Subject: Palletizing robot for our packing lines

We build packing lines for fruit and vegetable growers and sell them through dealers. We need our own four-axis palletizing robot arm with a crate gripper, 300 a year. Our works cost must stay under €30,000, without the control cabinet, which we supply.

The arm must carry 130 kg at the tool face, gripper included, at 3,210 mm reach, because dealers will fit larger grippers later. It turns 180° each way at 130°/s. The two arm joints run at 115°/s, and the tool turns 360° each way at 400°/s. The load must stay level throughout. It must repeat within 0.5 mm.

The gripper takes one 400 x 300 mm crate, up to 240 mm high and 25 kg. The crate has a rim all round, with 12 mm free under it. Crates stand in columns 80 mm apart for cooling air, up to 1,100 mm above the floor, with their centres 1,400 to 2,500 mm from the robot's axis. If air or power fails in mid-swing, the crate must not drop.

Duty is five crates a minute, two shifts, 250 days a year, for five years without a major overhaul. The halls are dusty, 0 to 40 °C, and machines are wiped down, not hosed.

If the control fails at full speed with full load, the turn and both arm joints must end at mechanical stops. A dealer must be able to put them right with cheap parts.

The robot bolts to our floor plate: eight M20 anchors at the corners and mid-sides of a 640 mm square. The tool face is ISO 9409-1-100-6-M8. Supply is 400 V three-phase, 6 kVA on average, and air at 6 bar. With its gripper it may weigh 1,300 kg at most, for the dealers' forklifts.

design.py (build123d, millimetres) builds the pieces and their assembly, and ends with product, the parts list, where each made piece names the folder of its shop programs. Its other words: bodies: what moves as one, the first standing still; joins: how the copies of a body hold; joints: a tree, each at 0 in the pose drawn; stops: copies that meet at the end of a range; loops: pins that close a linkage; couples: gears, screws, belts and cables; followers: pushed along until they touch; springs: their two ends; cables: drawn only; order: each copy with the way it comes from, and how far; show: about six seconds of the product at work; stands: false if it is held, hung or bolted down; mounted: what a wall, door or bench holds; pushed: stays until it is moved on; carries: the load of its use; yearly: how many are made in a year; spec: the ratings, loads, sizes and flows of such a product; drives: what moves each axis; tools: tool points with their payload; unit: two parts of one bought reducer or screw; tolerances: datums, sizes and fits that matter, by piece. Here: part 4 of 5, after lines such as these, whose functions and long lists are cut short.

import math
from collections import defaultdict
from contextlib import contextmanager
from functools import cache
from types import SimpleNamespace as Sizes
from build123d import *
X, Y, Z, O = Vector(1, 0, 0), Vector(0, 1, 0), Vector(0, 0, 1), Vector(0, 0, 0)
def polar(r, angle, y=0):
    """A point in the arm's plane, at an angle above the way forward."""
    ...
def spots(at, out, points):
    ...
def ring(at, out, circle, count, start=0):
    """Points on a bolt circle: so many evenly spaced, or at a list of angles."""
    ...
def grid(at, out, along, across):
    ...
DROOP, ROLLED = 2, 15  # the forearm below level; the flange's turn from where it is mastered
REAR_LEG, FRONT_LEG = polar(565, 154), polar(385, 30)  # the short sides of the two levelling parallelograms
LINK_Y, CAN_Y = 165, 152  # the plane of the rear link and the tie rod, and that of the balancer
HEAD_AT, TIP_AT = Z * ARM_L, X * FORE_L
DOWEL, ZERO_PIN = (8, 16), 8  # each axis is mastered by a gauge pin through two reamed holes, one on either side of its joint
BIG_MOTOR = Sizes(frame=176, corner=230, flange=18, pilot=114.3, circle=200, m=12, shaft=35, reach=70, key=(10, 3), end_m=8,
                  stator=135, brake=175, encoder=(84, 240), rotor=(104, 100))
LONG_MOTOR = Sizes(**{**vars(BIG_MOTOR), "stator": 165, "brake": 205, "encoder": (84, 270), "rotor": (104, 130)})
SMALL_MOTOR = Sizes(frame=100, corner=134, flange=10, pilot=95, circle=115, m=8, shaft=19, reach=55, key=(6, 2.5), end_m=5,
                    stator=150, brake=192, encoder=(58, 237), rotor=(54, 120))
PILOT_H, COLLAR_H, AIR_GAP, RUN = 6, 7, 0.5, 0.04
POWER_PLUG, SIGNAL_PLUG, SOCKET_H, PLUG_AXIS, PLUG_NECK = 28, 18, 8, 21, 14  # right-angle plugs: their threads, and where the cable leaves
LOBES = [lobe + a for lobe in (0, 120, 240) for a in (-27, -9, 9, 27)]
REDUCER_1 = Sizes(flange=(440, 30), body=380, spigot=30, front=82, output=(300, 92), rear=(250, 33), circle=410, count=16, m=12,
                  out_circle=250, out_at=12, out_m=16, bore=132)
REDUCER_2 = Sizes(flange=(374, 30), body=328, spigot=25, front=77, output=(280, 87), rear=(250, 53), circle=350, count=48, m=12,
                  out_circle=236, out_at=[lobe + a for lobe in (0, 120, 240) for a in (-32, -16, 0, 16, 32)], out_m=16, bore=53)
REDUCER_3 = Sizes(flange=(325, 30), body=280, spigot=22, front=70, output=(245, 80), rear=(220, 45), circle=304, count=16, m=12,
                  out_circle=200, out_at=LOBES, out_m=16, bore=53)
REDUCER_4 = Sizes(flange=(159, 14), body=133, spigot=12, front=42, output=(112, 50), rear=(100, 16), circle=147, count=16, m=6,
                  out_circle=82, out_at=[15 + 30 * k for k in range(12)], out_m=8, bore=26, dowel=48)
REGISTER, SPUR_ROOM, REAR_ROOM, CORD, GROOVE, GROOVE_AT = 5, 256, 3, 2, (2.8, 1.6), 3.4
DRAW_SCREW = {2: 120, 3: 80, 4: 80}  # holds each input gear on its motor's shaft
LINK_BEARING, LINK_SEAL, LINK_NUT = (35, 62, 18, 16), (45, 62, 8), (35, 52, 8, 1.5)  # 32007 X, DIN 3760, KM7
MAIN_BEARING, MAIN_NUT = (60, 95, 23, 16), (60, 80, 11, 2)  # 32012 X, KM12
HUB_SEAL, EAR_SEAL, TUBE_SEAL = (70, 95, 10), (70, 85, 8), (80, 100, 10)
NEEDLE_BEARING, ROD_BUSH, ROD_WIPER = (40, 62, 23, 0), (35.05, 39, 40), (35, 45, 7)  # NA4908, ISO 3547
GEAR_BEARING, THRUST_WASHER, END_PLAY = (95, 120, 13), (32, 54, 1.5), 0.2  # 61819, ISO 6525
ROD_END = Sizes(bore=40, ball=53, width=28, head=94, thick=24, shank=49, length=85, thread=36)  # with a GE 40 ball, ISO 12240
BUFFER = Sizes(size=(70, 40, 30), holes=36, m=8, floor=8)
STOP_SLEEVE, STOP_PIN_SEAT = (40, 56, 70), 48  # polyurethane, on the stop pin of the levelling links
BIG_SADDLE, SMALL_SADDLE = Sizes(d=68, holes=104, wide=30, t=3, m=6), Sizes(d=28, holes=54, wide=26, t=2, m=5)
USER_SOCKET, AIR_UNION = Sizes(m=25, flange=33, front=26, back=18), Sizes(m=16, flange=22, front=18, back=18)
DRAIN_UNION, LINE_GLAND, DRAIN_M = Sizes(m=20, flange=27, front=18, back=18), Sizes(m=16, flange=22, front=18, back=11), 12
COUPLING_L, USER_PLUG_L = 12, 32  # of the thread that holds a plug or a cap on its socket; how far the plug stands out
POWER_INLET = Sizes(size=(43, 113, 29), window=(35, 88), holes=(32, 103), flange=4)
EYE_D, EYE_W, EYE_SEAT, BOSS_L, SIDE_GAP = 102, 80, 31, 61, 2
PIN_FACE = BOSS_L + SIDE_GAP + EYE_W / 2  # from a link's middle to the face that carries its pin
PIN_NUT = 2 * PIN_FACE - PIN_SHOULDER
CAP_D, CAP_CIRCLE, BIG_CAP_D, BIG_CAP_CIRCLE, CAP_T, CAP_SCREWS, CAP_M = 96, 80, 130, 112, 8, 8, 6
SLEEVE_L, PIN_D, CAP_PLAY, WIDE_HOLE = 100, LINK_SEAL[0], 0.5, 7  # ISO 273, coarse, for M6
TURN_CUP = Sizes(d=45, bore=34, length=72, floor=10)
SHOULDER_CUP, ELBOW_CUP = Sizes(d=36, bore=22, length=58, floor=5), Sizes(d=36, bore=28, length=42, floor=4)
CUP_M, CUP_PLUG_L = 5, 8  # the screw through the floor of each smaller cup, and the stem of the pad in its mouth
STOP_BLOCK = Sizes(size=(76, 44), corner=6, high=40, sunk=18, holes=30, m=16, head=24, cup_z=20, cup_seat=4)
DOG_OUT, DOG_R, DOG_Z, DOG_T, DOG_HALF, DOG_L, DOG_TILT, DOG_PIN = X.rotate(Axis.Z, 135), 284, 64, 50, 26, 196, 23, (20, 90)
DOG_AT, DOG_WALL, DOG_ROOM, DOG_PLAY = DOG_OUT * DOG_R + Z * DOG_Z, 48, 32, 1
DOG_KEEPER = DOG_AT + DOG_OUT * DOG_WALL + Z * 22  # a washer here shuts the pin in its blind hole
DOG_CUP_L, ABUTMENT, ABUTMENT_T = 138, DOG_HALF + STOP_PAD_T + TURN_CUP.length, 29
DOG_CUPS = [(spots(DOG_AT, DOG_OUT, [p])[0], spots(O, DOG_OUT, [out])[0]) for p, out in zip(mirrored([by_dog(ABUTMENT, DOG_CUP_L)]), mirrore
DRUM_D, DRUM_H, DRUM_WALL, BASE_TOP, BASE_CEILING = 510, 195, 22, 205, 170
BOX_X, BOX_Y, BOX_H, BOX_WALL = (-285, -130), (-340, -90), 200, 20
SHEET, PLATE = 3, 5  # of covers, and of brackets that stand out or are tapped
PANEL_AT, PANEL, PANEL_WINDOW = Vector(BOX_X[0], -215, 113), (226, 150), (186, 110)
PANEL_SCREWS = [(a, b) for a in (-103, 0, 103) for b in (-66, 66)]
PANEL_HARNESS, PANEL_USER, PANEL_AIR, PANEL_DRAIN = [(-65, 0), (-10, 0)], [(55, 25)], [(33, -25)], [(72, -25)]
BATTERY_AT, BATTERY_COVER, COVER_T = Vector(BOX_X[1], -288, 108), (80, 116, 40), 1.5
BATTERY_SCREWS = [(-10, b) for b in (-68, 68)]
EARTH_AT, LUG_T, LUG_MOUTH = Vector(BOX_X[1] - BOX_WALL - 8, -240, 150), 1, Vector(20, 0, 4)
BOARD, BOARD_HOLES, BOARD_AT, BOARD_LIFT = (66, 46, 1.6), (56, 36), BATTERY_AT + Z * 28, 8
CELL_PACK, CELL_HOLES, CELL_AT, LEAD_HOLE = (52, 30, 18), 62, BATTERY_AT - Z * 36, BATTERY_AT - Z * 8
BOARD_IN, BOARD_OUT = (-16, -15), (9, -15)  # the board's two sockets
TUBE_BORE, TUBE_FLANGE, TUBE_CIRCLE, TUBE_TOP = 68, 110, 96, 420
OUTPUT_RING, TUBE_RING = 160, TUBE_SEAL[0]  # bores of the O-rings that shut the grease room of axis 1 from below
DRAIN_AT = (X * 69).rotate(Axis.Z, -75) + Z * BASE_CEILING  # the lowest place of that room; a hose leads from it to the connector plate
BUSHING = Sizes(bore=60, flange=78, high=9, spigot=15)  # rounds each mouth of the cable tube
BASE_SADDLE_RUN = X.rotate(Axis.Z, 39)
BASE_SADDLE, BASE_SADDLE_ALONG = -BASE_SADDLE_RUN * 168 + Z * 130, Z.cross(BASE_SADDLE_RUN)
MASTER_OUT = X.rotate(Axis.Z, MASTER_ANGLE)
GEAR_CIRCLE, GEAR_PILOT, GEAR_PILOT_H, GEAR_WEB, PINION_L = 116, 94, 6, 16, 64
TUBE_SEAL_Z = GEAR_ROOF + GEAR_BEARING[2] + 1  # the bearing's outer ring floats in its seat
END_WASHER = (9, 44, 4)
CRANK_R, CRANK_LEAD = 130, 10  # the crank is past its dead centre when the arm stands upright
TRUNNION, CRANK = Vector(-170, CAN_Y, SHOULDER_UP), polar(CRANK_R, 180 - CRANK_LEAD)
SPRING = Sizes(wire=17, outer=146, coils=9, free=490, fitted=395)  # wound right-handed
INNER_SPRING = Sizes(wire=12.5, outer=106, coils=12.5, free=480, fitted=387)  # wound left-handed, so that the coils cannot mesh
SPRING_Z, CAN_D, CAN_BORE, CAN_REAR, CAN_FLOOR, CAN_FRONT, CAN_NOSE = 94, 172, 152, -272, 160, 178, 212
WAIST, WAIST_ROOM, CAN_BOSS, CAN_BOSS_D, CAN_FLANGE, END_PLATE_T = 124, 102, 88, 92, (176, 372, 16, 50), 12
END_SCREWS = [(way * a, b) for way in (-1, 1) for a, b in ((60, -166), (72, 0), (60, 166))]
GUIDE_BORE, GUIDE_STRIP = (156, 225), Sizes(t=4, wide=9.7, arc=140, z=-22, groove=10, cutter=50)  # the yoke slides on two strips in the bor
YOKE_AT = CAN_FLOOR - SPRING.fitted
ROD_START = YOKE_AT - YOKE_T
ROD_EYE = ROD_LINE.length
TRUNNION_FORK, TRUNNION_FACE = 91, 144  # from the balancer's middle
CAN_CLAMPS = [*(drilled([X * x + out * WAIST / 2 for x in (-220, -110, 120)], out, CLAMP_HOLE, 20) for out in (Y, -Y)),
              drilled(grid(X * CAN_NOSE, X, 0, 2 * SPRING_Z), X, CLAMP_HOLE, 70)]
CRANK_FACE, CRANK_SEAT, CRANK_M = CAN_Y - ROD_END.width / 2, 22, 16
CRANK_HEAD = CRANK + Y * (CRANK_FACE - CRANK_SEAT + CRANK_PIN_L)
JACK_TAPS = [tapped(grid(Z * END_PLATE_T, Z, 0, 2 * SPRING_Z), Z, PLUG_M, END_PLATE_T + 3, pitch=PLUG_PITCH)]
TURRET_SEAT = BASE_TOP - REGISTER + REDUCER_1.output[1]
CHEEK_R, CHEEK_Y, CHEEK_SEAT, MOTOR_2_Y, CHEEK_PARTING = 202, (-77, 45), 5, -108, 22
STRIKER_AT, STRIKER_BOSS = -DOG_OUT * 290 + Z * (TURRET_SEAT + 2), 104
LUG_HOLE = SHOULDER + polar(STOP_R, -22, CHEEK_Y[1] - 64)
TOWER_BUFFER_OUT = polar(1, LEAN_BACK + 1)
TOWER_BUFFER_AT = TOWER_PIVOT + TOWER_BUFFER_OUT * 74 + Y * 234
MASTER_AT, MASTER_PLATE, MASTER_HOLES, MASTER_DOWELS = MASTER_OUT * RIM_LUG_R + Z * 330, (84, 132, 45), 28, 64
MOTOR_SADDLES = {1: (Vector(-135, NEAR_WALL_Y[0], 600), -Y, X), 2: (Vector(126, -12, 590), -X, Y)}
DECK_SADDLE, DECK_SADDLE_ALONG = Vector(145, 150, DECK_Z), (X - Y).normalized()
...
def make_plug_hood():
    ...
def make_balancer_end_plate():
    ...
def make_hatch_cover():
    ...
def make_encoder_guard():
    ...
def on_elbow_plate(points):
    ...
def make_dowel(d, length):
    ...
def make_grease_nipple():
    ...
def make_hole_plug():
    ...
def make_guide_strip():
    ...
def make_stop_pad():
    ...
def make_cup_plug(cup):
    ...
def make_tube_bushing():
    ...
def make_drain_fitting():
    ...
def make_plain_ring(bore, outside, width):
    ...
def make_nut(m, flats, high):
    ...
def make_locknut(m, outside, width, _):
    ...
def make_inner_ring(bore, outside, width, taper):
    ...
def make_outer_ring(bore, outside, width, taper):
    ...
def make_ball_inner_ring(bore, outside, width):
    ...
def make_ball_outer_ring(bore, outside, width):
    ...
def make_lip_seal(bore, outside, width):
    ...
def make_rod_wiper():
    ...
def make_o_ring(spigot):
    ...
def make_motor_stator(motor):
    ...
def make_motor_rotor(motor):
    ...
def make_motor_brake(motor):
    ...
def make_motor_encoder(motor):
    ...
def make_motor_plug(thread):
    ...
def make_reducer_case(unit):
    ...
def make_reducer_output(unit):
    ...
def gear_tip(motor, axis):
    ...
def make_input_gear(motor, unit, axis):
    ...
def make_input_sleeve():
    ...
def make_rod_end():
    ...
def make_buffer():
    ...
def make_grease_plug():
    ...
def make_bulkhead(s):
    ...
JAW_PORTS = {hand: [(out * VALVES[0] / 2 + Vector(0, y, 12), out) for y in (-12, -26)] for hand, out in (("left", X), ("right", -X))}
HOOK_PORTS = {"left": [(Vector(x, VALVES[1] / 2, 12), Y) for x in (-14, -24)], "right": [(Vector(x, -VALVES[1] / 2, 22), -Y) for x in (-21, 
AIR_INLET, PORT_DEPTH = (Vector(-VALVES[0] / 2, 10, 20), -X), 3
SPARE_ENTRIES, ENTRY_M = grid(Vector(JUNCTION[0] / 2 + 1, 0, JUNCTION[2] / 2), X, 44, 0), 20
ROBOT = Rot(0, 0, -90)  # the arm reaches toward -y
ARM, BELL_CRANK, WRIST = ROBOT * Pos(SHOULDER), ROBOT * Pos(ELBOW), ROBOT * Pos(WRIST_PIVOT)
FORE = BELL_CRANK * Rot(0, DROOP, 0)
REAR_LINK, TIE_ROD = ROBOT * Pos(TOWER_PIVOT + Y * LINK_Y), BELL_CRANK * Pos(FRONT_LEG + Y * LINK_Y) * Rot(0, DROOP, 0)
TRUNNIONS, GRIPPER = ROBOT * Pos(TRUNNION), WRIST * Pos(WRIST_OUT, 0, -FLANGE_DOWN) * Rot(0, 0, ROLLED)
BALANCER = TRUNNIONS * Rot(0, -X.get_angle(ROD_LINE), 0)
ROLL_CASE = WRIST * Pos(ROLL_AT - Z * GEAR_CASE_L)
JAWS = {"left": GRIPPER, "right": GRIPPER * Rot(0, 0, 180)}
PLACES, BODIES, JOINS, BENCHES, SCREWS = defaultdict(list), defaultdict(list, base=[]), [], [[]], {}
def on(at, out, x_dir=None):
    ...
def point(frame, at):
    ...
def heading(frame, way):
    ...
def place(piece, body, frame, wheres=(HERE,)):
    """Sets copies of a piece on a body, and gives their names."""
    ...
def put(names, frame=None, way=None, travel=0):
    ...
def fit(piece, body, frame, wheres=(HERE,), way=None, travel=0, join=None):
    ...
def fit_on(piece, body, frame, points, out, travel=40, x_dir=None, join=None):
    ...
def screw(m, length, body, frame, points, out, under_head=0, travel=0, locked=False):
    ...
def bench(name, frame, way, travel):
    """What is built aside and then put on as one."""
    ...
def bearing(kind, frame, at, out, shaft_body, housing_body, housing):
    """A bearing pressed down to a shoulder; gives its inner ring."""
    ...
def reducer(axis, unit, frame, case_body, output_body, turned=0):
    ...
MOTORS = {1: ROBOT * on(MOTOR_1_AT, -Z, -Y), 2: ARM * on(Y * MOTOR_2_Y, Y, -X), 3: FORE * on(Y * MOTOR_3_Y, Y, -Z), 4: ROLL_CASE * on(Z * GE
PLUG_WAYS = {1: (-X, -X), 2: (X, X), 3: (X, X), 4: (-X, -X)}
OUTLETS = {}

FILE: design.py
def servo(axis, body):
    motor, size = {2: (LONG_MOTOR, "Shoulder"), 4: (SMALL_MOTOR, "Wrist")}.get(axis, (BIG_MOTOR, "Main"))
    frame, rotor = MOTORS[axis], f"rotor {axis}"
    with bench(f"motor {axis}", frame, -Z, 320):
        put([name for half in ("stator", "rotor", "brake", "encoder") for name in place(f"{size} motor {half}", rotor if half == "rotor" else body, frame)])
        fit("Wrist motor O-ring" if axis == 4 else "Main motor O-ring", body, frame, [Pos(Z * GROOVE_AT)], Z, 80)
        if axis == 1:
            fit("Pinion", rotor, frame, [on(Z * (COLLAR_H + PINION_L), -Z)], Z, 80)
            fit_on("End washer", rotor, frame, [Z * (COLLAR_H + PINION_L)], Z)
            screw(motor.end_m, 20, rotor, frame, [Z * (COLLAR_H + PINION_L)], Z, END_WASHER[2], locked=True)
        else:
            fit(f"Reducer {axis} input gear", rotor, frame, way=Z, travel=80)
            screw(motor.end_m, DRAW_SCREW[axis], rotor, frame, [Z * gear_tip(motor, axis)], Z, locked=True)
    screw(motor.m, {12: 40, 8: 25}[motor.m], body, frame, ring(O, Z, motor.circle, 4, 45), -Z, motor.flange, locked=True)  # the lock seals the holes that reach the grease
    if axis != 4:
        plugs(axis, body, motor)


def plugs(axis, body, motor):
    frame = MOTORS[axis]
    for plug, size, at, way in zip(("Power plug", "Encoder plug"), (POWER_PLUG, SIGNAL_PLUG), (power_socket(motor), signal_socket(motor)), PLUG_WAYS[axis]):
        fit_on(plug, body, frame, [at], Y, 12, way)
        OUTLETS[plug, axis] = (body, frame, at + Y * PLUG_AXIS + way * (size + PLUG_NECK), -way)


def link_eye(link, body, frame, at, pin_body, sides):
    """Both bearings of an eye, and a seal on each side where the pin passes."""
    for out in (Y, -Y):
        bearing("Link bearing", frame, at + out * (EYE_W / 2 - EYE_SEAT), out, pin_body, body, link)
    for out in sides:
        fit("Link seal", body, frame, [on(at + out * (EYE_W / 2 - 1 - LINK_SEAL[2]), out)], out, 20, (link, "press"))


def capped(piece, body, frame, at, out, circle=CAP_CIRCLE, travel=30):
    name = fit(piece, body, frame, [on(at, -out)], out, travel)
    screw(CAP_M, 20, body, frame, ring(at, out, circle, CAP_SCREWS), out, CAP_T)
    return name


def greased(piece, body, frame, at, out, circle=CAP_CIRCLE):
    """The cap of a pivot, set on with liquid gasket, and its grease nipple. Every pivot's seals stand with their lips outward, so that old grease leaves under them."""
    capped(piece, body, frame, at, out, circle)
    fit_on("Grease nipple", body, frame, [at + out * CAP_T], out, 10)


def link_pivot(pin_body, pin_frame, leg, link_body, link_frame, eye, out):
    """A flanged pin that comes through its boss from the side out and slides through both cones; then a locknut and the cap."""
    middle = leg + Y * LINK_Y
    capped("Link pin", pin_body, pin_frame, middle + out * PIN_FACE, out, travel=160)
    fit_on("Link locknut", pin_body, pin_frame, [middle + out * (PIN_FACE - PIN_NUT)], -out)
    greased("Link cap", link_body, link_frame, eye - out * EYE_W / 2, -out)


def stop_block(body, frame, at, out, angle, axis, cup, ends):
    """A block that gets its cups on a bench, each with a screw through its floor and a pad in its mouth."""
    along = polar(1, angle + 90)
    with bench(f"stop block of the {body}", frame, out, 30):
        fit("Stop block", body, frame, [on(at, out, along)])
        for way in (along * end for end in ends):
            floor = at + out * STOP_BLOCK.cup_z + way * (STOP_BLOCK.size[0] / 2 - STOP_BLOCK.cup_seat)
            name = fit(f"{axis} crush cup", body, frame, [on(floor + way * cup.length, -way)], way, 10)
            screw(CUP_M, 12, body, frame, [floor], way, cup.floor, cup.length + 12)
            fit_on(f"{axis} stop pad", body, frame, [floor + way * cup.length], way, 12, join=(name, "press"))
    screw(STOP_BLOCK.m, 70, body, frame, buffer_holes(at, angle), out, STOP_BLOCK.head)


def stop_pin(body, frame, at, out, casting):
    with bench(f"stop pin of the {body}", frame, out, 60):
        JOINS.append([fit("Stop pin", body, frame, [on(at, out)]), casting, "press"])
        fit("Stop sleeve", body, frame, [on(at, out)], -out, 130)


def buffer(body, frame, at, out, along):
    fit_on("Stop buffer", body, frame, [at], out, 20, along)
    screw(BUFFER.m, 20, body, frame, [at + along * way * BUFFER.holes / 2 for way in (-1, 1)], out, BUFFER.floor)


def saddle(piece, body, frame, at, out, along, length):
    s = BIG_SADDLE if piece == "Harness saddle" else SMALL_SADDLE
    fit_on(piece, body, frame, [at], out, 20, along)
    screw(s.m, length, body, frame, [at + along * way * s.holes / 2 for way in (-1, 1)], out, s.t)


def bulkheads(piece, body, frame, points, out):
    fit_on(piece, body, frame, points, out, 22)
    fit_on(piece + " nut", body, frame, [at - out * PLATE for at in points], -out, 18)


def spring_ends(s, z):
    return [Vector((CAN_FLOOR + YOKE_AT + way * s.fitted) / 2, 0, z) for way in (1, -1)]


def plugged(casting, body, frame, holes, through=True):
    """Shuts the holes by which a casting was held on the machine."""
    fit_on("Hole plug", body, frame, holes.at, holes.out, 10, join=(casting, "press"))
    if through:
        fit_on("Hole plug", body, frame, [at - holes.out * holes.depth for at in holes.at], -holes.out, 10, join=(casting, "press"))


def hatch(body, frame, at, along):
    fit_on("Hatch cover", body, frame, [at], Y, 20, along)
    screw(5, 12, body, frame * on(at, Y, along), grid(TOP, Z, *HATCH_SCREWS), Z)

# Axis 1: built upside down on the turret, and then set on the floor
with bench("foot", ROBOT, Z, 100):
    turret = fit("Turret", "turret", ROBOT)
    fit("Tube seal", "turret", ROBOT, [on(Z * (TUBE_SEAL_Z + TUBE_SEAL[2]), -Z)], -Z, 130, (turret, "press"))
    fit_on("Striker pin", "turret", ROBOT, [STRIKER_AT], -Z, 90, join=(turret, "press"))
    reducer(1, REDUCER_1, ROBOT * on(Z * TURRET_SEAT, -Z), "turret", "base")
    with bench("base", ROBOT, -Z, 60):
        base = fit("Base", "base", ROBOT)
        for at, out in DOG_CUPS:
            crush = fit_on("Turn crush cup", "base", ROBOT, [at], out, 10)
            fit_on("Stop pad", "base", ROBOT, [at + out * TURN_CUP.length], out, 10, join=(crush, "glue"))
            screw(8, 100, "base", ROBOT, [at], -out, ABUTMENT_T)  # slides out backward when the cup folds
        fit("Stop dog", "stop dog", ROBOT, [on(DOG_AT, DOG_OUT) * Rot(0, 0, -DOG_TILT)], Z, 180)
        fit_on("Dog pin", "base", ROBOT, [DOG_AT + DOG_OUT * (DOG_WALL - DOG_PIN[1])], DOG_OUT, 80, join=(base, "press"))
        fit_on("End washer", "base", ROBOT, [DOG_KEEPER], DOG_OUT)
        screw(8, 20, "base", ROBOT, [DOG_KEEPER], DOG_OUT, END_WASHER[2], locked=True)
        fit_on("Drain fitting", "base", ROBOT, [DRAIN_AT], -Z, 200)
        fit_on("Output O-ring", "base", ROBOT, [Z * (BASE_TOP - REGISTER - GROOVE[1] / 2)], Z)
        fit_on("Tube O-ring", "base", ROBOT, [Z * (BASE_CEILING + GROOVE[1] / 2)], -Z, 200)
    screw(16, 55, "base", ROBOT, ring(Z * BASE_CEILING, -Z, REDUCER_1.out_circle, REDUCER_1.out_at), -Z)
    fit("Cable tube", "base", ROBOT, [Pos(Z * BASE_CEILING)], -Z, 440)
    screw(6, 20, "base", ROBOT, ring(Z * BASE_CEILING, -Z, TUBE_CIRCLE, 4), -Z, CAP_T)
    for z, out in ((BASE_CEILING - CAP_T, -Z), (TUBE_TOP, Z)):
        fit_on("Tube bushing", "base", ROBOT, [Z * z], out, 30, join=("Cable tube-1", "press"))
    saddle("Harness saddle", "base", ROBOT, BASE_SADDLE, -Z, BASE_SADDLE_ALONG, 12)
for at, out, along in MOTOR_SADDLES.values():
    saddle("Cable saddle", "turret", ROBOT, at, out, along, 12)
servo(1, "turret")
fit_on("Dowel", "turret", ROBOT, grid(MASTER_AT + MASTER_OUT * (PLATE - DOWEL[1]), MASTER_OUT, MASTER_DOWELS, 0), MASTER_OUT, 20, join=(turret, "press"))
fit_on("Mastering bracket", "turret", ROBOT, [MASTER_AT], MASTER_OUT, 60)
screw(6, 14, "turret", ROBOT, grid(MASTER_AT, MASTER_OUT, MASTER_HOLES, 0), MASTER_OUT, PLATE)
buffer("turret", ROBOT, TOWER_BUFFER_AT, TOWER_BUFFER_OUT, TOWER_BUFFER_OUT.cross(Y))
for at, out in TURRET_PLUGS:
    fit_on("Grease plug", "turret", ROBOT, [at], out, 15)
fit_on("Hole plug", "turret", ROBOT, [LUG_HOLE], -Y, join=(turret, "press"))

# Axis 2
reducer(2, REDUCER_2, ARM * on(Y * CHEEK_SEAT, Y), "turret", "lower arm", CRANK_LEAD)
with bench("lower arm", ARM, Y, 350):
    arm = fit("Lower arm", "lower arm", ARM)
    stop_block("lower arm", ARM, *ARM_BLOCK, "Shoulder", SHOULDER_CUP, [-1])
    for holes in ARM_CLAMPS:
        plugged(arm, "lower arm", ARM, holes)
    fit_on("Grease plug", "lower arm", ARM, ARM_PLUGS, -Y, 15)
    hatch("lower arm", ARM, ARM_HATCH, Z)
screw(16, 45, "lower arm", ARM, ARM_SCREWS, Y, -ARM_SUNK)
servo(2, "turret")
fit("Plug hood", "turret", MOTORS[2], way=Y, travel=50)
screw(4, 12, "turret", MOTORS[2], HOOD_SCREWS, Y, COVER_T)

SPRINGS = ["Outer spring", "Inner spring"]
with bench("balancer", BALANCER, -X, 700):
    can = fit("Balancer housing", "balancer", BALANCER)
    for out in (Y, -Y):
        fit_on("Thrust washer", "balancer", BALANCER, [out * (CAN_BOSS - NEEDLE_BEARING[2] - THRUST_WASHER[2] - END_PLAY)], out, join=(can, "glue"))
    needles = [bearing("Needle bearing", BALANCER, out * (CAN_BOSS - NEEDLE_BEARING[2]), out, "turret", "balancer", can) for out in (Y, -Y)]
    fit_on("Rod bush", "balancer", BALANCER, [X * (CAN_NOSE - ROD_WIPER[2] - 1 - ROD_BUSH[2])], X, 60, join=(can, "press"))
    fit_on("Rod wiper", "balancer", BALANCER, [X * (CAN_NOSE - ROD_WIPER[2] - 1)], X, join=(can, "press"))
    for holes in CAN_CLAMPS:
        plugged(can, "balancer", BALANCER, holes, through=False)
    for piece, s in zip(SPRINGS, (SPRING, INNER_SPRING)):
        fit_on(piece, "balancer", BALANCER, [spring_ends(s, z)[0] for z in (-SPRING_Z, SPRING_Z)], -X, 450)
    with bench("balancer rod", BALANCER, -X, 670):
        yoke = fit("Balancer yoke", "balancer rod", BALANCER, [on(X * YOKE_AT, X)])
        for out in (Z, -Z):
            fit("Guide strip", "balancer rod", BALANCER, [on(X * (YOKE_AT + GUIDE_STRIP.z) + out * SPRING_Z, X, out.cross(X))], out, 80, (yoke, "glue"))
        fit_on("Balancer rod", "balancer rod", BALANCER, [X * ROD_START], X, 60)  # set with thread lock
    fit_on("Balancer end plate", "balancer", BALANCER, [X * CAN_REAR], -X)
    screw(8, 25, "balancer", BALANCER, spots(X * CAN_REAR, -X, END_SCREWS), -X, END_PLATE_T)
    fit_on("Grease plug", "balancer", BALANCER * on(X * CAN_REAR, -X), JACK_TAPS[0].at, Z, 15)
    fit("Rod nut", "balancer rod", BALANCER, [on(X * (ROD_EYE - ROD_END.length), -X)], X, 60)
    put(place("Rod end", "balancer rod", BALANCER, [Pos(X * ROD_EYE)]) + place("Rod end ball", "lower arm", ARM, [on(CRANK + Y * CRANK_FACE, Y)]), BALANCER, X, 50)
for name, out in zip(needles, (Y, -Y)):
    JOINS.append([name, capped("Trunnion pin", "turret", TRUNNIONS, out * TRUNNION_FACE, out, travel=110), "press"])
fit("Crank pin", "lower arm", ARM, [on(CRANK_HEAD, -Y)], Y, 90)
screw(CRANK_M, 80, "lower arm", ARM, [CRANK_HEAD], Y, CAP_T, locked=True)

# Axis 3: the forearm gets its reducer and the wrist housing on a bench
with bench("forearm", FORE, -Y, 150):
    forearm = fit("Forearm", "forearm", FORE)
    for holes in FORE_CLAMPS[:-1]:
        plugged(forearm, "forearm", FORE, holes, through=holes is FORE_CLAMPS[0])
    reducer(3, REDUCER_3, FORE * on(Y * FORE_SEAT, Y), "forearm", "lower arm", -DROOP)
    stop_block("forearm", FORE, *FORE_BLOCK, "Elbow", ELBOW_CUP, [-1, 1])
    stop_pin("forearm", FORE, LINK_STOP_AT, Y, forearm)
    for at in FORE_HATCHES:
        hatch("forearm", FORE, at, X)
    fit_on("Grease plug", "forearm", FORE, FORE_PLUGS, -Y, 70)
    with bench("wrist", WRIST, X, 200):
        wrist = fit("Wrist housing", "wrist", WRIST)
        for holes in WRIST_CLAMPS:
            plugged(wrist, "wrist", WRIST, holes, through=False)
        for out in (Y, -Y):
            fit("Ear seal", "wrist", WRIST, [on(out * (EAR_Y[0] + 1 + EAR_SEAL[2]), -out)], out, 80, (wrist, "press"))
    shaft = fit_on("Wrist shaft", "forearm", WRIST, [O], Y, 230, join=(forearm, "press"))
    fit_on("Wrist spacer", "forearm", WRIST, [O], -Y, 80)
    for out in (Y, -Y):
        JOINS.append([bearing("Main bearing", WRIST, out * (EAR_Y[1] - EAR_SEAT), out, "forearm", "wrist", wrist), shaft, "press"])
        fit_on("Main locknut", "forearm", WRIST, [out * WRIST_NUT_AT], out)
        greased("Pivot cap", "wrist", WRIST, out * EAR_Y[1], out, BIG_CAP_CIRCLE)
screw(16, 55, "lower arm", BELL_CRANK, ring(Y * HEAD_Y[1], Y, REDUCER_3.out_circle, LOBES), Y)
servo(3, "forearm")
fit("Encoder guard", "forearm", FORE, way=-Y, travel=80)
screw(5, 12, "forearm", MOTORS[3], GUARD_TAPS.at, -Z, SHEET)

# Bell crank and rear link
fit_on("Elbow axle", "lower arm", BELL_CRANK, [Y * HEAD_Y[1]], Y, 100)
screw(8, 20, "lower arm", BELL_CRANK, ring(Y * HEAD_Y[1], Y, AXLE_CIRCLE, 8), Y, AXLE_T - 8)
with bench("bell crank", BELL_CRANK, Y, 120):
    crank = fit("Bell crank", "bell crank", BELL_CRANK)
    plugged(crank, "bell crank", BELL_CRANK, *BELL_CLAMPS)
    for y, out in zip(HUB_Y, (-Y, Y)):
        bearing("Main bearing", BELL_CRANK, Y * y - out * HUB_SEAT, out, "lower arm", "bell crank", crank)
    fit("Hub seal", "bell crank", BELL_CRANK, [on(Y * (HUB_Y[0] + 1 + HUB_SEAL[2]), -Y)], -Y, 30, (crank, "press"))
fit_on("Main locknut", "lower arm", BELL_CRANK, [Y * (HEAD_Y[1] + AXLE_NUT)], Y)
greased("Pivot cap", "bell crank", BELL_CRANK, Y * HUB_Y[1], Y, BIG_CAP_CIRCLE)
with bench("rear link", REAR_LINK, -X, 300):
    link = fit("Rear link", "rear link", REAR_LINK)
    plugged(link, "rear link", REAR_LINK, *REAR_LINK_CLAMPS)
    link_eye(link, "rear link", REAR_LINK, O, "turret", (Y, -Y))
    link_eye(link, "rear link", REAR_LINK, HEAD_AT, "bell crank", (Y,))
    fit_on("Grease nipple", "rear link", REAR_LINK, [X * EYE_D / 2], X, 10)
fit_on("Tower sleeve", "turret", REAR_LINK, [Y * (PIN_FACE - PIN_NUT)], -Y, 140)
capped("Tower pin", "turret", REAR_LINK, Y * PIN_FACE, Y, travel=260)
fit_on("Link locknut", "turret", REAR_LINK, [Y * (PIN_FACE - PIN_NUT - SLEEVE_L)], -Y)
link_pivot("bell crank", BELL_CRANK, REAR_LEG, "rear link", REAR_LINK, HEAD_AT, Y)

# Tie rod
with bench("tie rod", TIE_ROD, Z, 200):
    link = fit("Tie rod", "tie rod", TIE_ROD)
    plugged(link, "tie rod", TIE_ROD, *TIE_CLAMPS)
    link_eye(link, "tie rod", TIE_ROD, O, "bell crank", (Y,))
    link_eye(link, "tie rod", TIE_ROD, TIP_AT, "wrist", (-Y,))
link_pivot("bell crank", BELL_CRANK, FRONT_LEG, "tie rod", TIE_ROD, O, Y)
link_pivot("wrist", WRIST, FRONT_LEG, "tie rod", TIE_ROD, TIP_AT, -Y)

# Axis 4 goes up into the wrist as one unit, motor first
with bench("roll unit", ROLL_CASE, -Z, 300):
    fit("Wrist gear case", "wrist", ROLL_CASE)
    reducer(4, REDUCER_4, ROLL_CASE * on(O, -Z), "wrist", "flange", -ROLLED)
    fit("Dowel", "flange", GRIPPER, [Pos(OUTPUT_DOWEL - Z * 7)], -Z, 20, ("Reducer 4 output-1", "press"))
    flange = fit("Tool flange", "flange", GRIPPER, way=-Z, travel=30)
    screw(8, 25, "flange", GRIPPER, FLANGE_SCREWS, -Z, -FLANGE_SUNK, locked=True)
    servo(4, "wrist")
    for at, out in GEAR_CASE_PLUGS:
        fit_on("Grease plug", "wrist", ROLL_CASE, [at], out, 15)
screw(6, 80, "wrist", ROLL_CASE, GEAR_CASE_SCREWS, -Z, -GEAR_CASE_SUNK, 120)
plugs(4, "wrist", SMALL_MOTOR)

# Connector box, battery and the harness's brackets
PANEL_FRAME, BOARD_FRAME = ROBOT * on(PANEL_AT, -X), ROBOT * on(BOARD_AT + X * BOARD_LIFT, X)
fit_on("Earth lug", "base", ROBOT, [EARTH_AT], -X, 150, Y)
screw(6, 12, "base", ROBOT, [EARTH_AT], -X, LUG_T, 150)
with bench("connector plate", PANEL_FRAME, Z, 100):
    fit("Connector plate", "base", PANEL_FRAME)
    for piece, at in zip(("Power inlet", "Encoder inlet"), PANEL_HARNESS):
        fit_on(piece, "base", PANEL_FRAME, [Vector(*at, PLATE)], Z)
    screw(4, 10, "base", PANEL_FRAME, PANEL_TAPS[0].at, Z, POWER_INLET.flange)
    bulkheads("User socket", "base", PANEL_FRAME, spots(PLATE_TOP, Z, PANEL_USER), Z)
    bulkheads("Air union", "base", PANEL_FRAME, spots(PLATE_TOP, Z, PANEL_AIR), Z)
    bulkheads("Drain union", "base", PANEL_FRAME, spots(PLATE_TOP, Z, PANEL_DRAIN), Z)
    fit_on("Grease plug", "base", PANEL_FRAME, spots(PLATE_TOP + Z * DRAIN_UNION.front, Z, PANEL_DRAIN), Z, 15)
fit_on("Socket cap", "base", PANEL_FRAME, spots(PLATE_TOP + Z * USER_SOCKET.front, Z, PANEL_USER), Z, 20)  # until the cabinet is plugged in
screw(6, 16, "base", PANEL_FRAME, spots(PLATE_TOP, Z, PANEL_SCREWS), Z)
fit_on("Standoff", "base", ROBOT, grid(BOARD_AT, X, *BOARD_HOLES), X, 10)
fit("Battery board", "base", BOARD_FRAME, way=Z, travel=20)
screw(3, 8, "base", BOARD_FRAME, grid(O, Z, *BOARD_HOLES), Z, BOARD[2])
fit_on("Encoder battery", "base", ROBOT, [CELL_AT], X, 20)
screw(3, 8, "base", ROBOT, grid(CELL_AT, X, CELL_HOLES, 0), X, 2, travel=30)
BENCHES[-1].append({"put": place("Battery cover", "base", ROBOT, [on(BATTERY_AT, X)]), "path": [point(ROBOT, move) for move in (X * 29 - Y * 2, -Y * 120)]})
screw(5, 8, "base", ROBOT, spots(BATTERY_AT, X, BATTERY_SCREWS), X, COVER_T)
saddle("Harness saddle", "turret", ROBOT, DECK_SADDLE, Z, DECK_SADDLE_ALONG, 12)
for at in ARM_SADDLES:
    saddle("Harness saddle", "lower arm", ARM, at, Y, X, 12)
fit("Sleeve stay", "bell crank", BELL_CRANK, way=Y, travel=60)
screw(6, 14, "bell crank", BELL_CRANK, STAY_SCREWS, Y, PLATE)
saddle("Harness saddle", "bell crank", BELL_CRANK, STAY_SADDLE, Y, STAY_RUN.cross(Y), 10)
fit("Sleeve post", "forearm", FORE, way=-Y, travel=40)
screw(6, 16, "forearm", FORE, POST_SCREWS, -Y, POST_T)
saddle("Harness saddle", "forearm", FORE, Vector(POST_X, POST_SADDLE, POST_Z), X, Y, 10)
fit("Elbow plate", "forearm", FORE, way=-Y, travel=40)
screw(6, 14, "forearm", FORE, spots(ELBOW_PAD, -Y, ELBOW_SCREWS), -Y, PLATE)
bulkheads("User socket", "forearm", FORE, on_elbow_plate(ELBOW_SOCKETS), X)
bulkheads("Motor line socket", "forearm", FORE, on_elbow_plate(ELBOW_MOTOR), X)
bulkheads("Encoder line socket", "forearm", FORE, on_elbow_plate(ELBOW_ENCODER), X)
USER_AT, SPARE_AT, MOTOR_AT, ENCODER_AT = on_elbow_plate(ELBOW_SOCKETS + ELBOW_MOTOR + ELBOW_ENCODER)
for piece, at in (("User plug", USER_AT), ("Socket cap", SPARE_AT), ("Motor line plug", MOTOR_AT), ("Encoder line plug", ENCODER_AT)):
    fit_on(piece, "forearm", FORE, [at + X * USER_SOCKET.front], X, 20)
bulkheads("Air union", "forearm", FORE, on_elbow_plate(ELBOW_UNIONS), X)
fit_on("Clamp plate", "forearm", FORE, [CLAMP_PAD], -Y)
screw(6, 12, "forearm", FORE, grid(CLAMP_PAD, -Y, *CLAMP_SCREWS), -Y, SHEET)
saddle("Cable saddle", "forearm", FORE, CLAMP_PAD - Y * SHEET, -Y, Z, 12)
fit("Service bracket", "wrist", WRIST, way=-Y, travel=40)
screw(6, 14, "wrist", WRIST, SERVICE_SCREWS, -Y, PLATE)
saddle("Cable saddle", "wrist", WRIST, SERVICE_SADDLE, -Y, Z, 8)
bulkheads("User socket", "wrist", WRIST, [SERVICE_SOCKET], -Z)
fit_on("User plug", "wrist", WRIST, [SERVICE_SOCKET - Z * USER_SOCKET.front], -Z, 20)
bulkheads("Air union", "wrist", WRIST, SERVICE_UNIONS, -Z)
STRUT_FRAME = WRIST * Pos(ROLL_AT) * Rot(0, 0, STRUT_ANGLE)
fit("Hose strut", "wrist", STRUT_FRAME, way=-Z, travel=40)
screw(5, 12, "wrist", STRUT_FRAME, spots(O, Z, STRUT_SCREWS), -Z, PLATE)
bulkheads("Line gland", "wrist", STRUT_FRAME, STRUT_GLANDS, Y)

# Gripper
fit("Flange dowel", "flange", GRIPPER, [Pos(DOWEL_AT[0] - Z * 7)], -Z, 20, (flange, "press"))
fit("Gripper adapter", "flange", GRIPPER, way=-Z, travel=20)
screw(8, 25, "flange", GRIPPER, ADAPTER_CUTS[1].at, -Z)
with bench("tray", GRIPPER, -Z, 90):
    floor = fit("Tray floor", "flange", GRIPPER, [Pos(-Z * ADAPTER_L)])
    fit("Tray rim", "flange", GRIPPER, [Pos(-Z * (ADAPTER_L + TRAY_FLOOR_T))], Z, 20, (floor, "weld"))  # TIG, outside corner seam
    fit("Tray grommet", "flange", GRIPPER, [Pos(*TRAY_HOLE, -ADAPTER_L)], Z, 80, (floor, "snap"))
with bench("spacer", GRIPPER, -Z, 20):
    spacer = fit("Gripper spacer", "flange", GRIPPER, [Pos(Z * FRAME_TOP)])
    for z, out in ((FRAME_TOP, -Z), (FRAME_TOP + SPACER_L, Z)):
        fit("Dowel", "flange", GRIPPER, [Pos(STACK_DOWEL + Z * (z - DOWEL[1] / 2))], out, 20, (spacer, "press"))
with bench("gripper", GRIPPER, -Z, 80):
    fit("Gripper frame", "flange", GRIPPER)
    for piece, at, holes in (("Valve block", VALVES_AT, VALVE_HOLES), ("Junction box", JUNCTION_AT, JUNCTION_HOLES)):
        fit_on(piece, "flange", GRIPPER, [at], Z)
        screw(4, 16, "flange", GRIPPER, grid(at, Z, *holes), Z, 10)
    fit_on("Entry plug", "flange", GRIPPER, [JUNCTION_AT + at for at in SPARE_ENTRIES], X, 12)
    fit_on("Rocker washer", "flange", GRIPPER, [Z * FRAME_UNDER], -Z)
    fit("Jaw rocker", "jaw rocker", GRIPPER, [Pos(ROCKER_AT) * Rot(0, 0, ROCKER_ANGLE)], -Z, 30)
    fit_on("Rocker screw with thread lock", "flange", GRIPPER, [Z * (FRAME_UNDER - ROCKER_WASHER[2])], -Z)
    for hand, frame in JAWS.items():
        fit("Guide rail", "flange", frame, [Pos(RAIL_X, 0, FRAME_UNDER)], -Z, 30)
        screw(4, 16, "flange", frame, [Vector(RAIL_X, y, FRAME_UNDER) for y in RAIL_HOLES], -Z, RAIL[2] - 5)
        put(place("Jaw cylinder", "flange", frame, [Pos(JAW_CYLINDER.at)]) + place("Jaw cylinder piston", f"{hand} jaw", frame, [Pos(JAW_CYLINDER.at)]), frame, -Z, 40)
        screw(6, 16, "flange", frame, CYLINDER_SCREWS, Z)
    for hand, frame in JAWS.items():
        jaw, hooks = f"{hand} jaw", f"{hand} hooks"
        fit("Guide block", jaw, frame, [Pos(x, BLOCK_Y, FRAME_UNDER) for x in (-RAIL_X, RAIL_X)], Y, 110)
        with bench(f"{hand} carrier", frame, -Z, 50):
            fit("Jaw carrier", jaw, frame)
            fit("Jaw link", f"{hand} link", frame, [on((ROCKER_PIN + CARRIER_PIN) / 2, Z, Y)], Z, 20)
            fit_on("Shoulder screw with thread lock", jaw, frame, [CARRIER_PIN - Z * SMALL_PIVOT.length / 2], Z, 24)
        screw(4, 12, jaw, frame, CARRIER_CUTS[1].at, -Z)
        screw(8, 25, jaw, frame, [LUG_FACE], Y, CARRIER_LUG[1], locked=True)
        fit_on("Shoulder screw with thread lock", "jaw rocker", frame, [Vector(ROCKER_PIN.X, ROCKER_PIN.Y, ROCKER_AT.Z - ROCKER_T / 2)], -Z, 24)
        with bench(jaw, frame, -Z, 40):
            plate = fit(f"{hand.title()} jaw", jaw, frame)
            with bench(hooks, frame, Y, 50):
                shaft = fit("Hook shaft", hooks, frame, [on(HOOK_SHAFT_AT, X)])
                for x in sorted([*PINNED_X, -PILLOW_X, PILLOW_X], key=abs):
                    where, end = [on(HOOK_SHAFT_AT + X * x, X)], X if x > 0 else -X
                    if x in PINNED_X:
                        fit("Hook" if x in HOOK_X else "Hook lever", hooks, frame, where, end, 140)
                    else:
                        with bench(f"{hand} {'front' if x > 0 else 'rear'} pillow", frame, end, 140):
                            pillow = fit("Shaft pillow", jaw, frame, where)
                            fit("Pillow bush", jaw, frame, where, end, 20, (pillow, "press"))
                fit_on("Spring pin", hooks, frame, [HOOK_SHAFT_AT + Vector(x, 1 - CROSS_PIN[2] / 2) for x in PINNED_X], Y, 30, join=(shaft, "press"))
            fit("Cylinder hanger", jaw, frame, [on(HANGER_AT - X * HOOK_W / 2, X)], Y, 40)
            screw(5, 12, jaw, frame, JAW_FIXINGS, Y, PILLOW_FOOT[1])
            fit("Jaw pad", jaw, frame, way=-Y, travel=80, join=(plate, "glue"))
            for end, angle, holes in CRATE_STOPS:
                fit("Crate stop", jaw, frame, [Pos(Z * CRATE_STOP.z) * Rot(0, angle, 0)], end, 40)
                screw(5, 12, jaw, frame, holes, end, JAW_T)
            beside = X * HOOK_CYLINDER.eye[2] / 2
            put(place("Hook cylinder", f"{hand} barrel", frame, [Pos(HANGER_AT + beside)])
                + place("Hook cylinder piston", f"{hand} piston", frame, [Pos(HOOK_PIN_AT + beside)]), frame, Y, 60)
            fit_on("Shoulder screw with thread lock", jaw, frame, [HANGER_AT], X, 24)
            fit_on("Shoulder screw with thread lock", hooks, frame, [HOOK_PIN_AT], X, 24)
        screw(6, 16, jaw, frame, spots(Z * JAW_TOP, Z, JAW_SCREWS), -Z, JAW_T)
    for frame in JAWS.values():
        fit("Gripper skirt", "flange", frame, way=X + Y, travel=60)
        for points, out in SKIRT_FIXINGS:
            fit_on("Skirt screw with thread lock", "flange", frame, [at + out * SKIRT_T for at in points], out, 14)
screw(8, 110, "flange", GRIPPER, ring(Z * FRAME_UNDER, Z, STACK_CIRCLE, 6, 30), -Z)

# ---------------------------------------------------------------- cables and hoses

POWER_D, LIGHT_D, SIGNAL_D, HOSE_D, PILOT_HOSE_D, LEAD_D, EARTH_D, DRAIN_D, SLEEVE_D = 17, 10, 6, 8, 6, 3, 5, 12, 66
CABLES = []

def via(body, frame, *points):
    """Points of a route on a body: (x, y, z), or (point, direction) where a clamp, plug or bore holds it."""
    held = [p if len(p) == 2 else (p, None) for p in points]
    return [(body, Vector(point(frame, Vector(at))), way and Vector(heading(frame, Vector(way)))) for at, way in held]


def steered(route):
    """Gives each free point the direction between its neighbours."""
    return [(body, at, way or ((at - route[k - 1][1]).normalized() + (route[k + 1][1] - at).normalized()).normalized()) for k, (body, at, way) in enumerate(route)]


def strand(route, a, b):
    """A route beside the middle of a bundle."""
    across, shifted = Vector(1, 0.3, 0.2), []
    for body, at, way in steered(route):
        across = (across - way * across.dot(way)).normalized()
        shifted.append((body, at + across * a + way.cross(across) * b, way))
    return shifted


def cable(d, route, finish="black rubber"):
    CABLES.append({"d": d, "finish": finish, "through": [[body, [round(v, 1) for v in at], [round(v, 3) for v in way]] for body, at, way in steered(route)]})


def into(plug, axis):
    body, frame, at, way = OUTLETS[plug, axis]
    return via(body, frame, (at, way))


def riser(socket, up, x, y):
    """From a socket of the connector plate, under the base's saddle and up the cable tube. It twists freely from that saddle to the next, on the turret."""
    start, place = spots(PANEL_AT + X * (USER_SOCKET.back - PLATE), -X, [socket])[0] + Z * up, Vector(x, y)
    held = BASE_SADDLE + BASE_SADDLE_ALONG * place.dot(BASE_SADDLE_ALONG) - Z * (SADDLE_R + place.dot(BASE_SADDLE_RUN))
    between = [(-212, start.Y + 50, (start.Z + held.Z) / 2)] * (start.Y < PANEL_AT.Y)
    return (via("base", ROBOT, (start, X), *between, (held, BASE_SADDLE_RUN), ((x, y, BASE_CEILING - CAP_T), Z))
            + via("turret", ROBOT, ((x, y, TUBE_TOP + BUSHING.high), Z)))


def clipped(axis, aside, way):
    at, out, along = MOTOR_SADDLES[axis]
    return at + out * CLIP_R + along * aside, way


POWER_IN, SIGNAL_IN = PANEL_HARNESS
SADDLE_R, CLIP_R = BIG_SADDLE.d / 2, SMALL_SADDLE.d / 2
# The saddles grip the lines through a rubber wrap; that on the bell crank only guides the sleeve, which slides in it.
# From there a loop stands forward over the tie rod: the slack that the elbow draws at low picks.
SLEEVE = (via("turret", ROBOT, (DECK_SADDLE + Z * SADDLE_R, X + Y), (300, 275, 495))
          + via("lower arm", ARM, (215, 322, -35), (90, 322, 205), *((at + Y * SADDLE_R, Z) for at in ARM_SADDLES), (40, 356, 1100))
          + via("bell crank", BELL_CRANK, (-8, 345, 135), (STAY_SADDLE + Y * SADDLE_R, STAY_RUN), (270, 296, 292))
          + via("tie rod", TIE_ROD, (135, 72, 96), (232, -8, 102), (172, -112, 76))
          + via("forearm", FORE, (320, -32, 246), (172, -92, 226), ((POST_X + SADDLE_R, POST_SADDLE, POST_Z), -Z), ((POST_X + 45, POST_SADDLE, 10), (1, 0, -4))))
DRESS = (via("forearm", FORE, ((790, -150, 92), (4, 1.5, -0.6)), (CLAMP_PAD + Vector(-50, -SHEET - CLIP_R), X), (CLAMP_PAD + Vector(50, -SHEET - CLIP_R), X), (1270, -128, -22))
         + via("wrist", WRIST, (SERVICE_SADDLE - Y * CLIP_R, X)))
BEHIND, BEFORE = -X * USER_SOCKET.back, X * (USER_SOCKET.front + USER_PLUG_L)
cable(SLEEVE_D, SLEEVE, "#33323a fabric")
cable(POWER_D, riser(POWER_IN, -28, -9.5, -16) + via("turret", ROBOT, (-12, -14, 600), ((-76, -14, 672), -X), clipped(1, -4, -Z)) + into("Power plug", 1))
cable(SIGNAL_D, riser(SIGNAL_IN, -24, -22, -9)
      + via("turret", ROBOT, (-30, -8, 600), ((-78, -8, 652), -X), clipped(1, 9, -Z), ((-98, -22, 556), (1, -1, 0)), (-66, -52, 596)) + into("Encoder plug", 1))
cable(POWER_D, riser(POWER_IN, -9, 9.5, -16) + via("turret", ROBOT, clipped(2, -4, Z), (118, -95, 735), (190, -222, 806)) + into("Power plug", 2))
cable(SIGNAL_D, riser(SIGNAL_IN, -8, 22, -9) + via("turret", ROBOT, clipped(2, 9, Z), (98, -75, 700), (115, -200, 735), (200, -325, 760)) + into("Encoder plug", 2))
for d, socket, up, (a, b), end in (
        (POWER_D, POWER_IN, 10, (0, 0), via("forearm", FORE, (110, -120, -95), (0, -112, -182), (-98, -85, -115)) + into("Power plug", 3)),
        (SIGNAL_D, SIGNAL_IN, 8, (-14, 0), via("forearm", FORE, (112, -135, -95), (10, -140, -172), (-58, -170, -110)) + into("Encoder plug", 3)),
        (LIGHT_D, POWER_IN, 27, (15, 0), via("forearm", FORE, (215, -125, -45), (420, -170, 40), (MOTOR_AT + BEHIND, X))),
        (SIGNAL_D, SIGNAL_IN, 24, (-10, 11), via("forearm", FORE, (215, -110, -35), (410, -155, 20), (ENCODER_AT + BEHIND, X))),
        (HOSE_D, PANEL_USER[0], 0, (10, 11), via("forearm", FORE, (215, -140, -40), (420, -215, 35), (USER_AT + BEHIND, X))),
        (HOSE_D, PANEL_AIR[0], 0, (0, 15), via("forearm", FORE, (220, -132, -58), (430, -195, -25), (on_elbow_plate(ELBOW_UNIONS)[1] + BEHIND, X)))):
    cable(d, riser(socket, up, a, b) + via("turret", ROBOT, (42 + a / 2 - b / 2, 44 + b / 2 - a / 2, 492 - 0.7 * (a + b))) + strand(SLEEVE, a, b) + end)

# Along the forearm to the wrist
cable(LIGHT_D, via("forearm", FORE, (MOTOR_AT + BEFORE, X)) + strand(DRESS, 5, 5)
      + via("wrist", WRIST, (125, -140, 48), (172, -104, 66)) + into("Power plug", 4))
cable(SIGNAL_D, via("forearm", FORE, (ENCODER_AT + BEFORE, X)) + strand(DRESS, -5, 5)
      + via("wrist", WRIST, (140, -140, 42), (190, -92, 62), (196, -62, 132)) + into("Encoder plug", 4))
cable(HOSE_D, via("forearm", FORE, (USER_AT + BEFORE, X)) + strand(DRESS, -5, -5)
      + via("wrist", WRIST, (105, -152, 0), (SERVICE_SOCKET + Z * USER_SOCKET.back, -Z)))
cable(HOSE_D, via("forearm", FORE, (on_elbow_plate(ELBOW_UNIONS)[1] + X * AIR_UNION.front, X)) + strand(DRESS, 5, -5)
      + via("wrist", WRIST, (130, -144, 26), (200, -142, 52), (254, -142, 8), (208, -144, -36), (160, -152, 8), (204, -160, 54), (250, -160, 10), (SERVICE_UNIONS[1] + Z * AIR_UNION.back, -Z)))


COIL_R, COIL_END, COIL_POINTS = (158, 82), 3 * 360 + 180, 20


def coil(gland, level, aside):
    """The slack for axis 4: from its gland on the strut a flat spiral of 2.5 m, like a clock's spring, runs in under the strut and down through the tray's floor.

    A full turn one way winds it to a mean radius of 93, clear of the adapter; a full turn the other way opens it to 172, clear of the rim.
    """
    steps = [k / (COIL_POINTS - 1) for k in range(COIL_POINTS)]
    spiral = [(X * (COIL_R[0] + (COIL_R[1] - COIL_R[0]) * t)).rotate(Axis.Z, (STRUT_ANGLE + 60 - ROLLED) * (1 - t) + (COIL_END - 40) * t) + Z * (level - ADAPTER_L + 12 * (t == 1)) for t in steps]
    return (via("wrist", STRUT_FRAME, tuple(gland.rotate(Axis.Z, -55) + Z * 4), (gland - Y * LINE_GLAND.back, Y), (gland + Y * LINE_GLAND.front, Y))
            + via("flange", GRIPPER, *map(tuple, spiral), ((TRAY_HOLE[0] + aside, 0, -ADAPTER_L - 1), (0, -1, -2.5))))


cable(HOSE_D, via("wrist", WRIST, (SERVICE_SOCKET - Z * (USER_SOCKET.front + USER_PLUG_L), -Z), (168, -152, -196), (260, -165, -219), (358, -140, -239))
      + coil(STRUT_GLANDS[0], 17, -5)
      + via("flange", GRIPPER, (-62, -72, -104), (40, -84, -100), (88, -20, -124), (JUNCTION_AT + Vector(0, -22 - JUNCTION[1] / 2, JUNCTION[2] / 2), Y)))
cable(HOSE_D, via("wrist", WRIST, (SERVICE_UNIONS[1] - Z * AIR_UNION.front, -Z), (250, -148, -179), (315, -132, -224)) + coil(STRUT_GLANDS[1], 8, 5)
      + via("flange", GRIPPER, (-80, -80, -120), (VALVES_AT + AIR_INLET[0] + X * PORT_DEPTH, X)))


def port(at, out):
    return VALVES_AT + at - out * PORT_DEPTH, out


# In the gripper: air to the four cylinders, and the leads of valves and reed switches
BOX_SIDE = JUNCTION_AT - X * JUNCTION[0] / 2
JAW_LEADS = {"left": [(JUNCTION_AT + Vector(20, -JUNCTION[1] / 2, 8), -Y), (104, -5, -136), (93, -42, -129)],
             "right": [(BOX_SIDE + Vector(0, -28, 22), -X), (-40, 80, -126), (-72, 5, -126), (-56, -50, -126)]}
HOOK_LEADS = {"left": [(BOX_SIDE + Vector(0, 30, 18), -X), (-20, 182, -132), (-42, 224, -147)],
              "right": [(BOX_SIDE + Vector(0, -10, 26), -X), (-80, 80, -126), (-118, -40, -140), (-100, -150, -138), (-105, -215, -142)]}
for hand, frame in JAWS.items():
    way = 1 if hand == "left" else -1
    for k, (along, down) in enumerate(((-10, 30), (-60, 94))):
        start = via("flange", GRIPPER, port(*JAW_PORTS[hand][k]), (way * (72 + 8 * k), -105 - 8 * k, -124))
        hole = via("flange", frame, (HOSE_HOLES[hand == "right"] + Vector(0, 4 - 8 * k), -Z))
        under = JAW_CYLINDER.at + Vector(8 - 16 * k, along, -(JAW_CYLINDER.side + PILOT_HOSE_D) / 2)
        run = [(80 - 10 * k, -50 - 6 * k, -196), (under, Y)] if way > 0 else [(40 - 4 * k, 62 - 12 * k, -196), (under, (1 - 0.6 * k, -1, 0))]
        cable(PILOT_HOSE_D, start + hole + via("flange", frame, *run))
        start = via("flange", GRIPPER, port(*HOOK_PORTS[hand][k]), *[(-78 - 8 * k, -30, -136), (-55 - 8 * k, 110, -136)] * (way > 0))
        cable(PILOT_HOSE_D, start + via("flange", frame, (-way * (25 + 10 * k), 222, -134))
              + via(f"{hand} jaw", frame, (HANGER_AT.X - way * (66 + 10 * k), 238, -197), (HANGER_AT.X - way * (70 + 10 * k), 208, HANGER_AT.Z - down + 35))
              + via(f"{hand} barrel", frame, (HANGER_AT + beside - Vector(way * HOOK_CYLINDER.side / 2, 0, down), X * way)))
    switches = [(JAW_CYLINDER.at + Vector(10, -JAW_CYLINDER.length, -12), Y)] if way > 0 else [(30, 42, -176), (JAW_CYLINDER.at + Vector(-JAW_CYLINDER.side / 2, -24, -14), X)]
    cable(LEAD_D, via("flange", GRIPPER, *JAW_LEADS[hand]) + via("flange", frame, (HOSE_HOLES[hand == "right"] + X * 6, -Z), *switches))
    cable(LEAD_D, via("flange", GRIPPER, *HOOK_LEADS[hand])
          + via(f"{hand} jaw", frame, (HANGER_AT.X - way * 82, 238, -197), (HANGER_AT.X - way * 75, 208, HANGER_AT.Z - 27))
          + via(f"{hand} barrel", frame, (HANGER_AT + beside - Vector(way * HOOK_CYLINDER.side / 2, 0, 62), X * way)))
cable(LEAD_D + 1, via("flange", GRIPPER, (JUNCTION_AT + Vector(30, -JUNCTION[1] / 2, 14), -Y), (112, -70, -118), (VALVES_AT + Vector(VALVES[0] / 2, 25, 26), -X)))

# Old grease leaves reducer 1 at the bottom while new is pressed in through the deck
cable(DRAIN_D, via("base", ROBOT, (DRAIN_AT - Z * 22, -Z), (-25, -95, 58), (-150, -135, 42), (-208, -235, 68),
                   (spots(PANEL_AT + X * (DRAIN_UNION.back - PLATE), -X, PANEL_DRAIN)[0], -X)), "#e8e6da plastic")

# Protective earth of the castings; each motor has its own core besides
cable(EARTH_D, via("base", ROBOT, (spots(PANEL_AT + X * (USER_SOCKET.back - PLATE), -X, [POWER_IN])[0] + Vector(0, -11, 30), X), (-195, -178, 148),
                   (EARTH_AT + Vector(-LUG_MOUTH.Z, LUG_MOUTH.X), -Y)), "#9bbf2e plastic")

# Back-up of the encoders
cable(LEAD_D, via("base", ROBOT, (CELL_AT + Vector(12, BOARD_IN[0], CELL_PACK[1] / 2), Z)) + via("base", BOARD_FRAME, (BOARD_IN[0], -30, 22), ((*BOARD_IN, BOARD[2]), -Z)))
cable(LEAD_D, via("base", BOARD_FRAME, ((*BOARD_OUT, BOARD[2]), Z), (5, -26, 22))
      + via("base", ROBOT, (LEAD_HOLE, -X), (LEAD_HOLE - X * (BOX_WALL + 5), -X), (spots(PANEL_AT + X * (USER_SOCKET.back - PLATE), -X, [SIGNAL_IN])[0] - Y * 9, -X)))


def copies(piece, shape):
    return [where * shape for where in PLACES[piece]]


if __name__ == "__main__":
    assembly = Compound(children=[
        *copies("Turret", make_turret()),  # Turret
        *copies("Tube seal", make_lip_seal(*TUBE_SEAL)),  # Tube seal
        *copies("Reducer 1 case", make_reducer_case(REDUCER_1)),  # Reducer 1 case
        *copies("Reducer 1 output", make_reducer_output(REDUCER_1)),  # Reducer 1 output
        *copies("Reducer 1 input sleeve", make_input_sleeve()),  # Reducer 1 input sleeve
        *copies("Reducer 1 O-ring", make_o_ring(REDUCER_1.body)),  # Reducer 1 O-ring
        *copies("Centre gear", make_centre_gear()),  # Centre gear
        *copies("Gear bearing inner ring", make_ball_inner_ring(*GEAR_BEARING)),  # Gear bearing inner ring
        *copies("Gear bearing outer ring", make_ball_outer_ring(*GEAR_BEARING)),  # Gear bearing outer ring
        *copies("Base", make_base()),  # Base
        *copies("Output O-ring", make_o_ring(OUTPUT_RING + 2 * GROOVE[1])),  # Output O-ring
        *copies("Tube O-ring", make_o_ring(TUBE_RING + 2 * GROOVE[1])),  # Tube O-ring
        *copies("Cable tube", make_cable_tube()),  # Cable tube
        *copies("Tube bushing", make_tube_bushing()),  # Tube bushing
        *copies("Drain fitting", make_drain_fitting()),  # Drain fitting
        *copies("Drain union", make_bulkhead(DRAIN_UNION)),  # Drain union
        *copies("Drain union nut", make_nut(DRAIN_UNION.m, 24, 5)),  # Drain union nut
        *copies("Main motor stator", make_motor_stator(BIG_MOTOR)),  # Main motor stator
        *copies("Main motor rotor", make_motor_rotor(BIG_MOTOR)),  # Main motor rotor
        *copies("Main motor brake", make_motor_brake(BIG_MOTOR)),  # Main motor brake
        *copies("Main motor encoder", make_motor_encoder(BIG_MOTOR)),  # Main motor encoder
        *copies("Main motor O-ring", make_o_ring(BIG_MOTOR.pilot)),  # Main motor O-ring
        *copies("Shoulder motor stator", make_motor_stator(LONG_MOTOR)),  # Shoulder motor stator
        *copies("Shoulder motor rotor", make_motor_rotor(LONG_MOTOR)),  # Shoulder motor rotor
        *copies("Shoulder motor brake", make_motor_brake(LONG_MOTOR)),  # Shoulder motor brake
        *copies("Shoulder motor encoder", make_motor_encoder(LONG_MOTOR)),  # Shoulder motor encoder
        *copies("Pinion", make_pinion()),  # Pinion
        *copies("End washer", make_plain_ring(*END_WASHER)),  # End washer
        *copies("Power plug", make_motor_plug(POWER_PLUG)),  # Power plug
        *copies("Encoder plug", make_motor_plug(SIGNAL_PLUG)),  # Encoder plug
        *copies("Mastering bracket", make_mastering_bracket()),  # Mastering bracket
        *copies("Stop buffer", make_buffer()),  # Stop buffer
        *copies("Stop block", make_stop_block()),  # Stop block
        *copies("Turn crush cup", make_turn_crush_cup()),  # Turn crush cup
        *copies("Shoulder crush cup", make_shoulder_crush_cup()),  # Shoulder crush cup
        *copies("Elbow crush cup", make_elbow_crush_cup()),  # Elbow crush cup
        *copies("Striker pin", make_striker_pin()),  # Striker pin
        *copies("Stop pad", make_stop_pad()),  # Stop pad
        *copies("Shoulder stop pad", make_cup_plug(SHOULDER_CUP)),  # Shoulder stop pad
        *copies("Elbow stop pad", make_cup_plug(ELBOW_CUP)),  # Elbow stop pad
        *copies("Stop pin", make_stop_pin()),  # Stop pin
        *copies("Stop sleeve", make_plain_ring(*STOP_SLEEVE)),  # Stop sleeve
        *copies("Stop dog", make_stop_dog()),  # Stop dog
        *copies("Dog pin", make_dowel(*DOG_PIN)),  # Dog pin
        *copies("Grease nipple", make_grease_nipple()),  # Grease nipple
        *copies("Grease plug", make_grease_plug()),  # Grease plug
        *copies("Reducer 2 case", make_reducer_case(REDUCER_2)),  # Reducer 2 case
        *copies("Reducer 2 output", make_reducer_output(REDUCER_2)),  # Reducer 2 output
        *copies("Reducer 2 O-ring", make_o_ring(REDUCER_2.body)),  # Reducer 2 O-ring
        *copies("Lower arm", make_lower_arm()),  # Lower arm
        *copies("Hatch cover", make_hatch_cover()),  # Hatch cover
        *copies("Reducer 2 input gear", make_input_gear(BIG_MOTOR, REDUCER_2, 2)),  # Reducer 2 input gear
        *copies("Plug hood", make_plug_hood()),  # Plug hood
        *copies("Balancer housing", make_balancer_housing()),  # Balancer housing
        *copies("Thrust washer", make_plain_ring(*THRUST_WASHER)),  # Thrust washer
        *copies("Needle bearing inner ring", make_inner_ring(*NEEDLE_BEARING)),  # Needle bearing inner ring
        *copies("Needle bearing outer ring", make_outer_ring(*NEEDLE_BEARING)),  # Needle bearing outer ring
        *copies("Rod bush", make_plain_ring(*ROD_BUSH)),  # Rod bush
        *copies("Rod wiper", make_rod_wiper()),  # Rod wiper
        *copies("Hole plug", make_hole_plug()),  # Hole plug
        *copies("Guide strip", make_guide_strip()),  # Guide strip
        *copies("Outer spring", make_outer_spring()),  # Outer spring
        *copies("Inner spring", make_inner_spring()),  # Inner spring
        *copies("Balancer yoke", make_balancer_yoke()),  # Balancer yoke
        *copies("Balancer rod", make_balancer_rod()),  # Balancer rod
        *copies("Rod nut", make_locknut(*LINK_NUT)),  # Rod nut
        *copies("Balancer end plate", make_balancer_end_plate()),  # Balancer end plate
        *copies("Rod end", make_rod_end()),  # Rod end
        *copies("Rod end ball", make_plain_ring(ROD_END.bore, ROD_END.ball, ROD_END.width)),  # Rod end ball
        *copies("Trunnion pin", make_trunnion_pin()),  # Trunnion pin
        *copies("Crank pin", make_crank_pin()),  # Crank pin
        *copies("Forearm", make_forearm()),  # Forearm
        *copies("Reducer 3 case", make_reducer_case(REDUCER_3)),  # Reducer 3 case
        *copies("Reducer 3 output", make_reducer_output(REDUCER_3)),  # Reducer 3 output
        *copies("Reducer 3 O-ring", make_o_ring(REDUCER_3.body)),  # Reducer 3 O-ring
        *copies("Reducer 3 input gear", make_input_gear(BIG_MOTOR, REDUCER_3, 3)),  # Reducer 3 input gear
        *copies("Encoder guard", make_encoder_guard()),  # Encoder guard
        *copies("Elbow axle", make_elbow_axle()),  # Elbow axle
        *copies("Bell crank", make_bell_crank()),  # Bell crank
        *copies("Main bearing inner ring", make_inner_ring(*MAIN_BEARING)),  # Main bearing inner ring
        *copies("Main bearing outer ring", make_outer_ring(*MAIN_BEARING)),  # Main bearing outer ring
        *copies("Hub seal", make_lip_seal(*HUB_SEAL)),  # Hub seal
        *copies("Main locknut", make_locknut(*MAIN_NUT)),  # Main locknut
        *copies("Pivot cap", make_pivot_cap()),  # Pivot cap
        *copies("Rear link", make_rear_link()),  # Rear link
        *copies("Link bearing inner ring", make_inner_ring(*LINK_BEARING)),  # Link bearing inner ring
        *copies("Link bearing outer ring", make_outer_ring(*LINK_BEARING)),  # Link bearing outer ring
        *copies("Link seal", make_lip_seal(*LINK_SEAL)),  # Link seal
        *copies("Tower pin", make_tower_pin()),  # Tower pin
        *copies("Tower sleeve", make_tower_sleeve()),  # Tower sleeve
        *copies("Link locknut", make_locknut(*LINK_NUT)),  # Link locknut
        *copies("Link pin", make_link_pin()),  # Link pin
        *copies("Link cap", make_link_cap()),  # Link cap
        *copies("Wrist housing", make_wrist_housing()),  # Wrist housing
        *copies("Ear seal", make_lip_seal(*EAR_SEAL)),  # Ear seal
        *copies("Wrist shaft", make_wrist_shaft()),  # Wrist shaft
        *copies("Wrist spacer", make_wrist_spacer()),  # Wrist spacer
        *copies("Tie rod", make_tie_rod()),  # Tie rod
        *copies("Wrist gear case", make_wrist_gear_case()),  # Wrist gear case
        *copies("Reducer 4 case", make_reducer_case(REDUCER_4)),  # Reducer 4 case
        *copies("Reducer 4 output", make_reducer_output(REDUCER_4)),  # Reducer 4 output
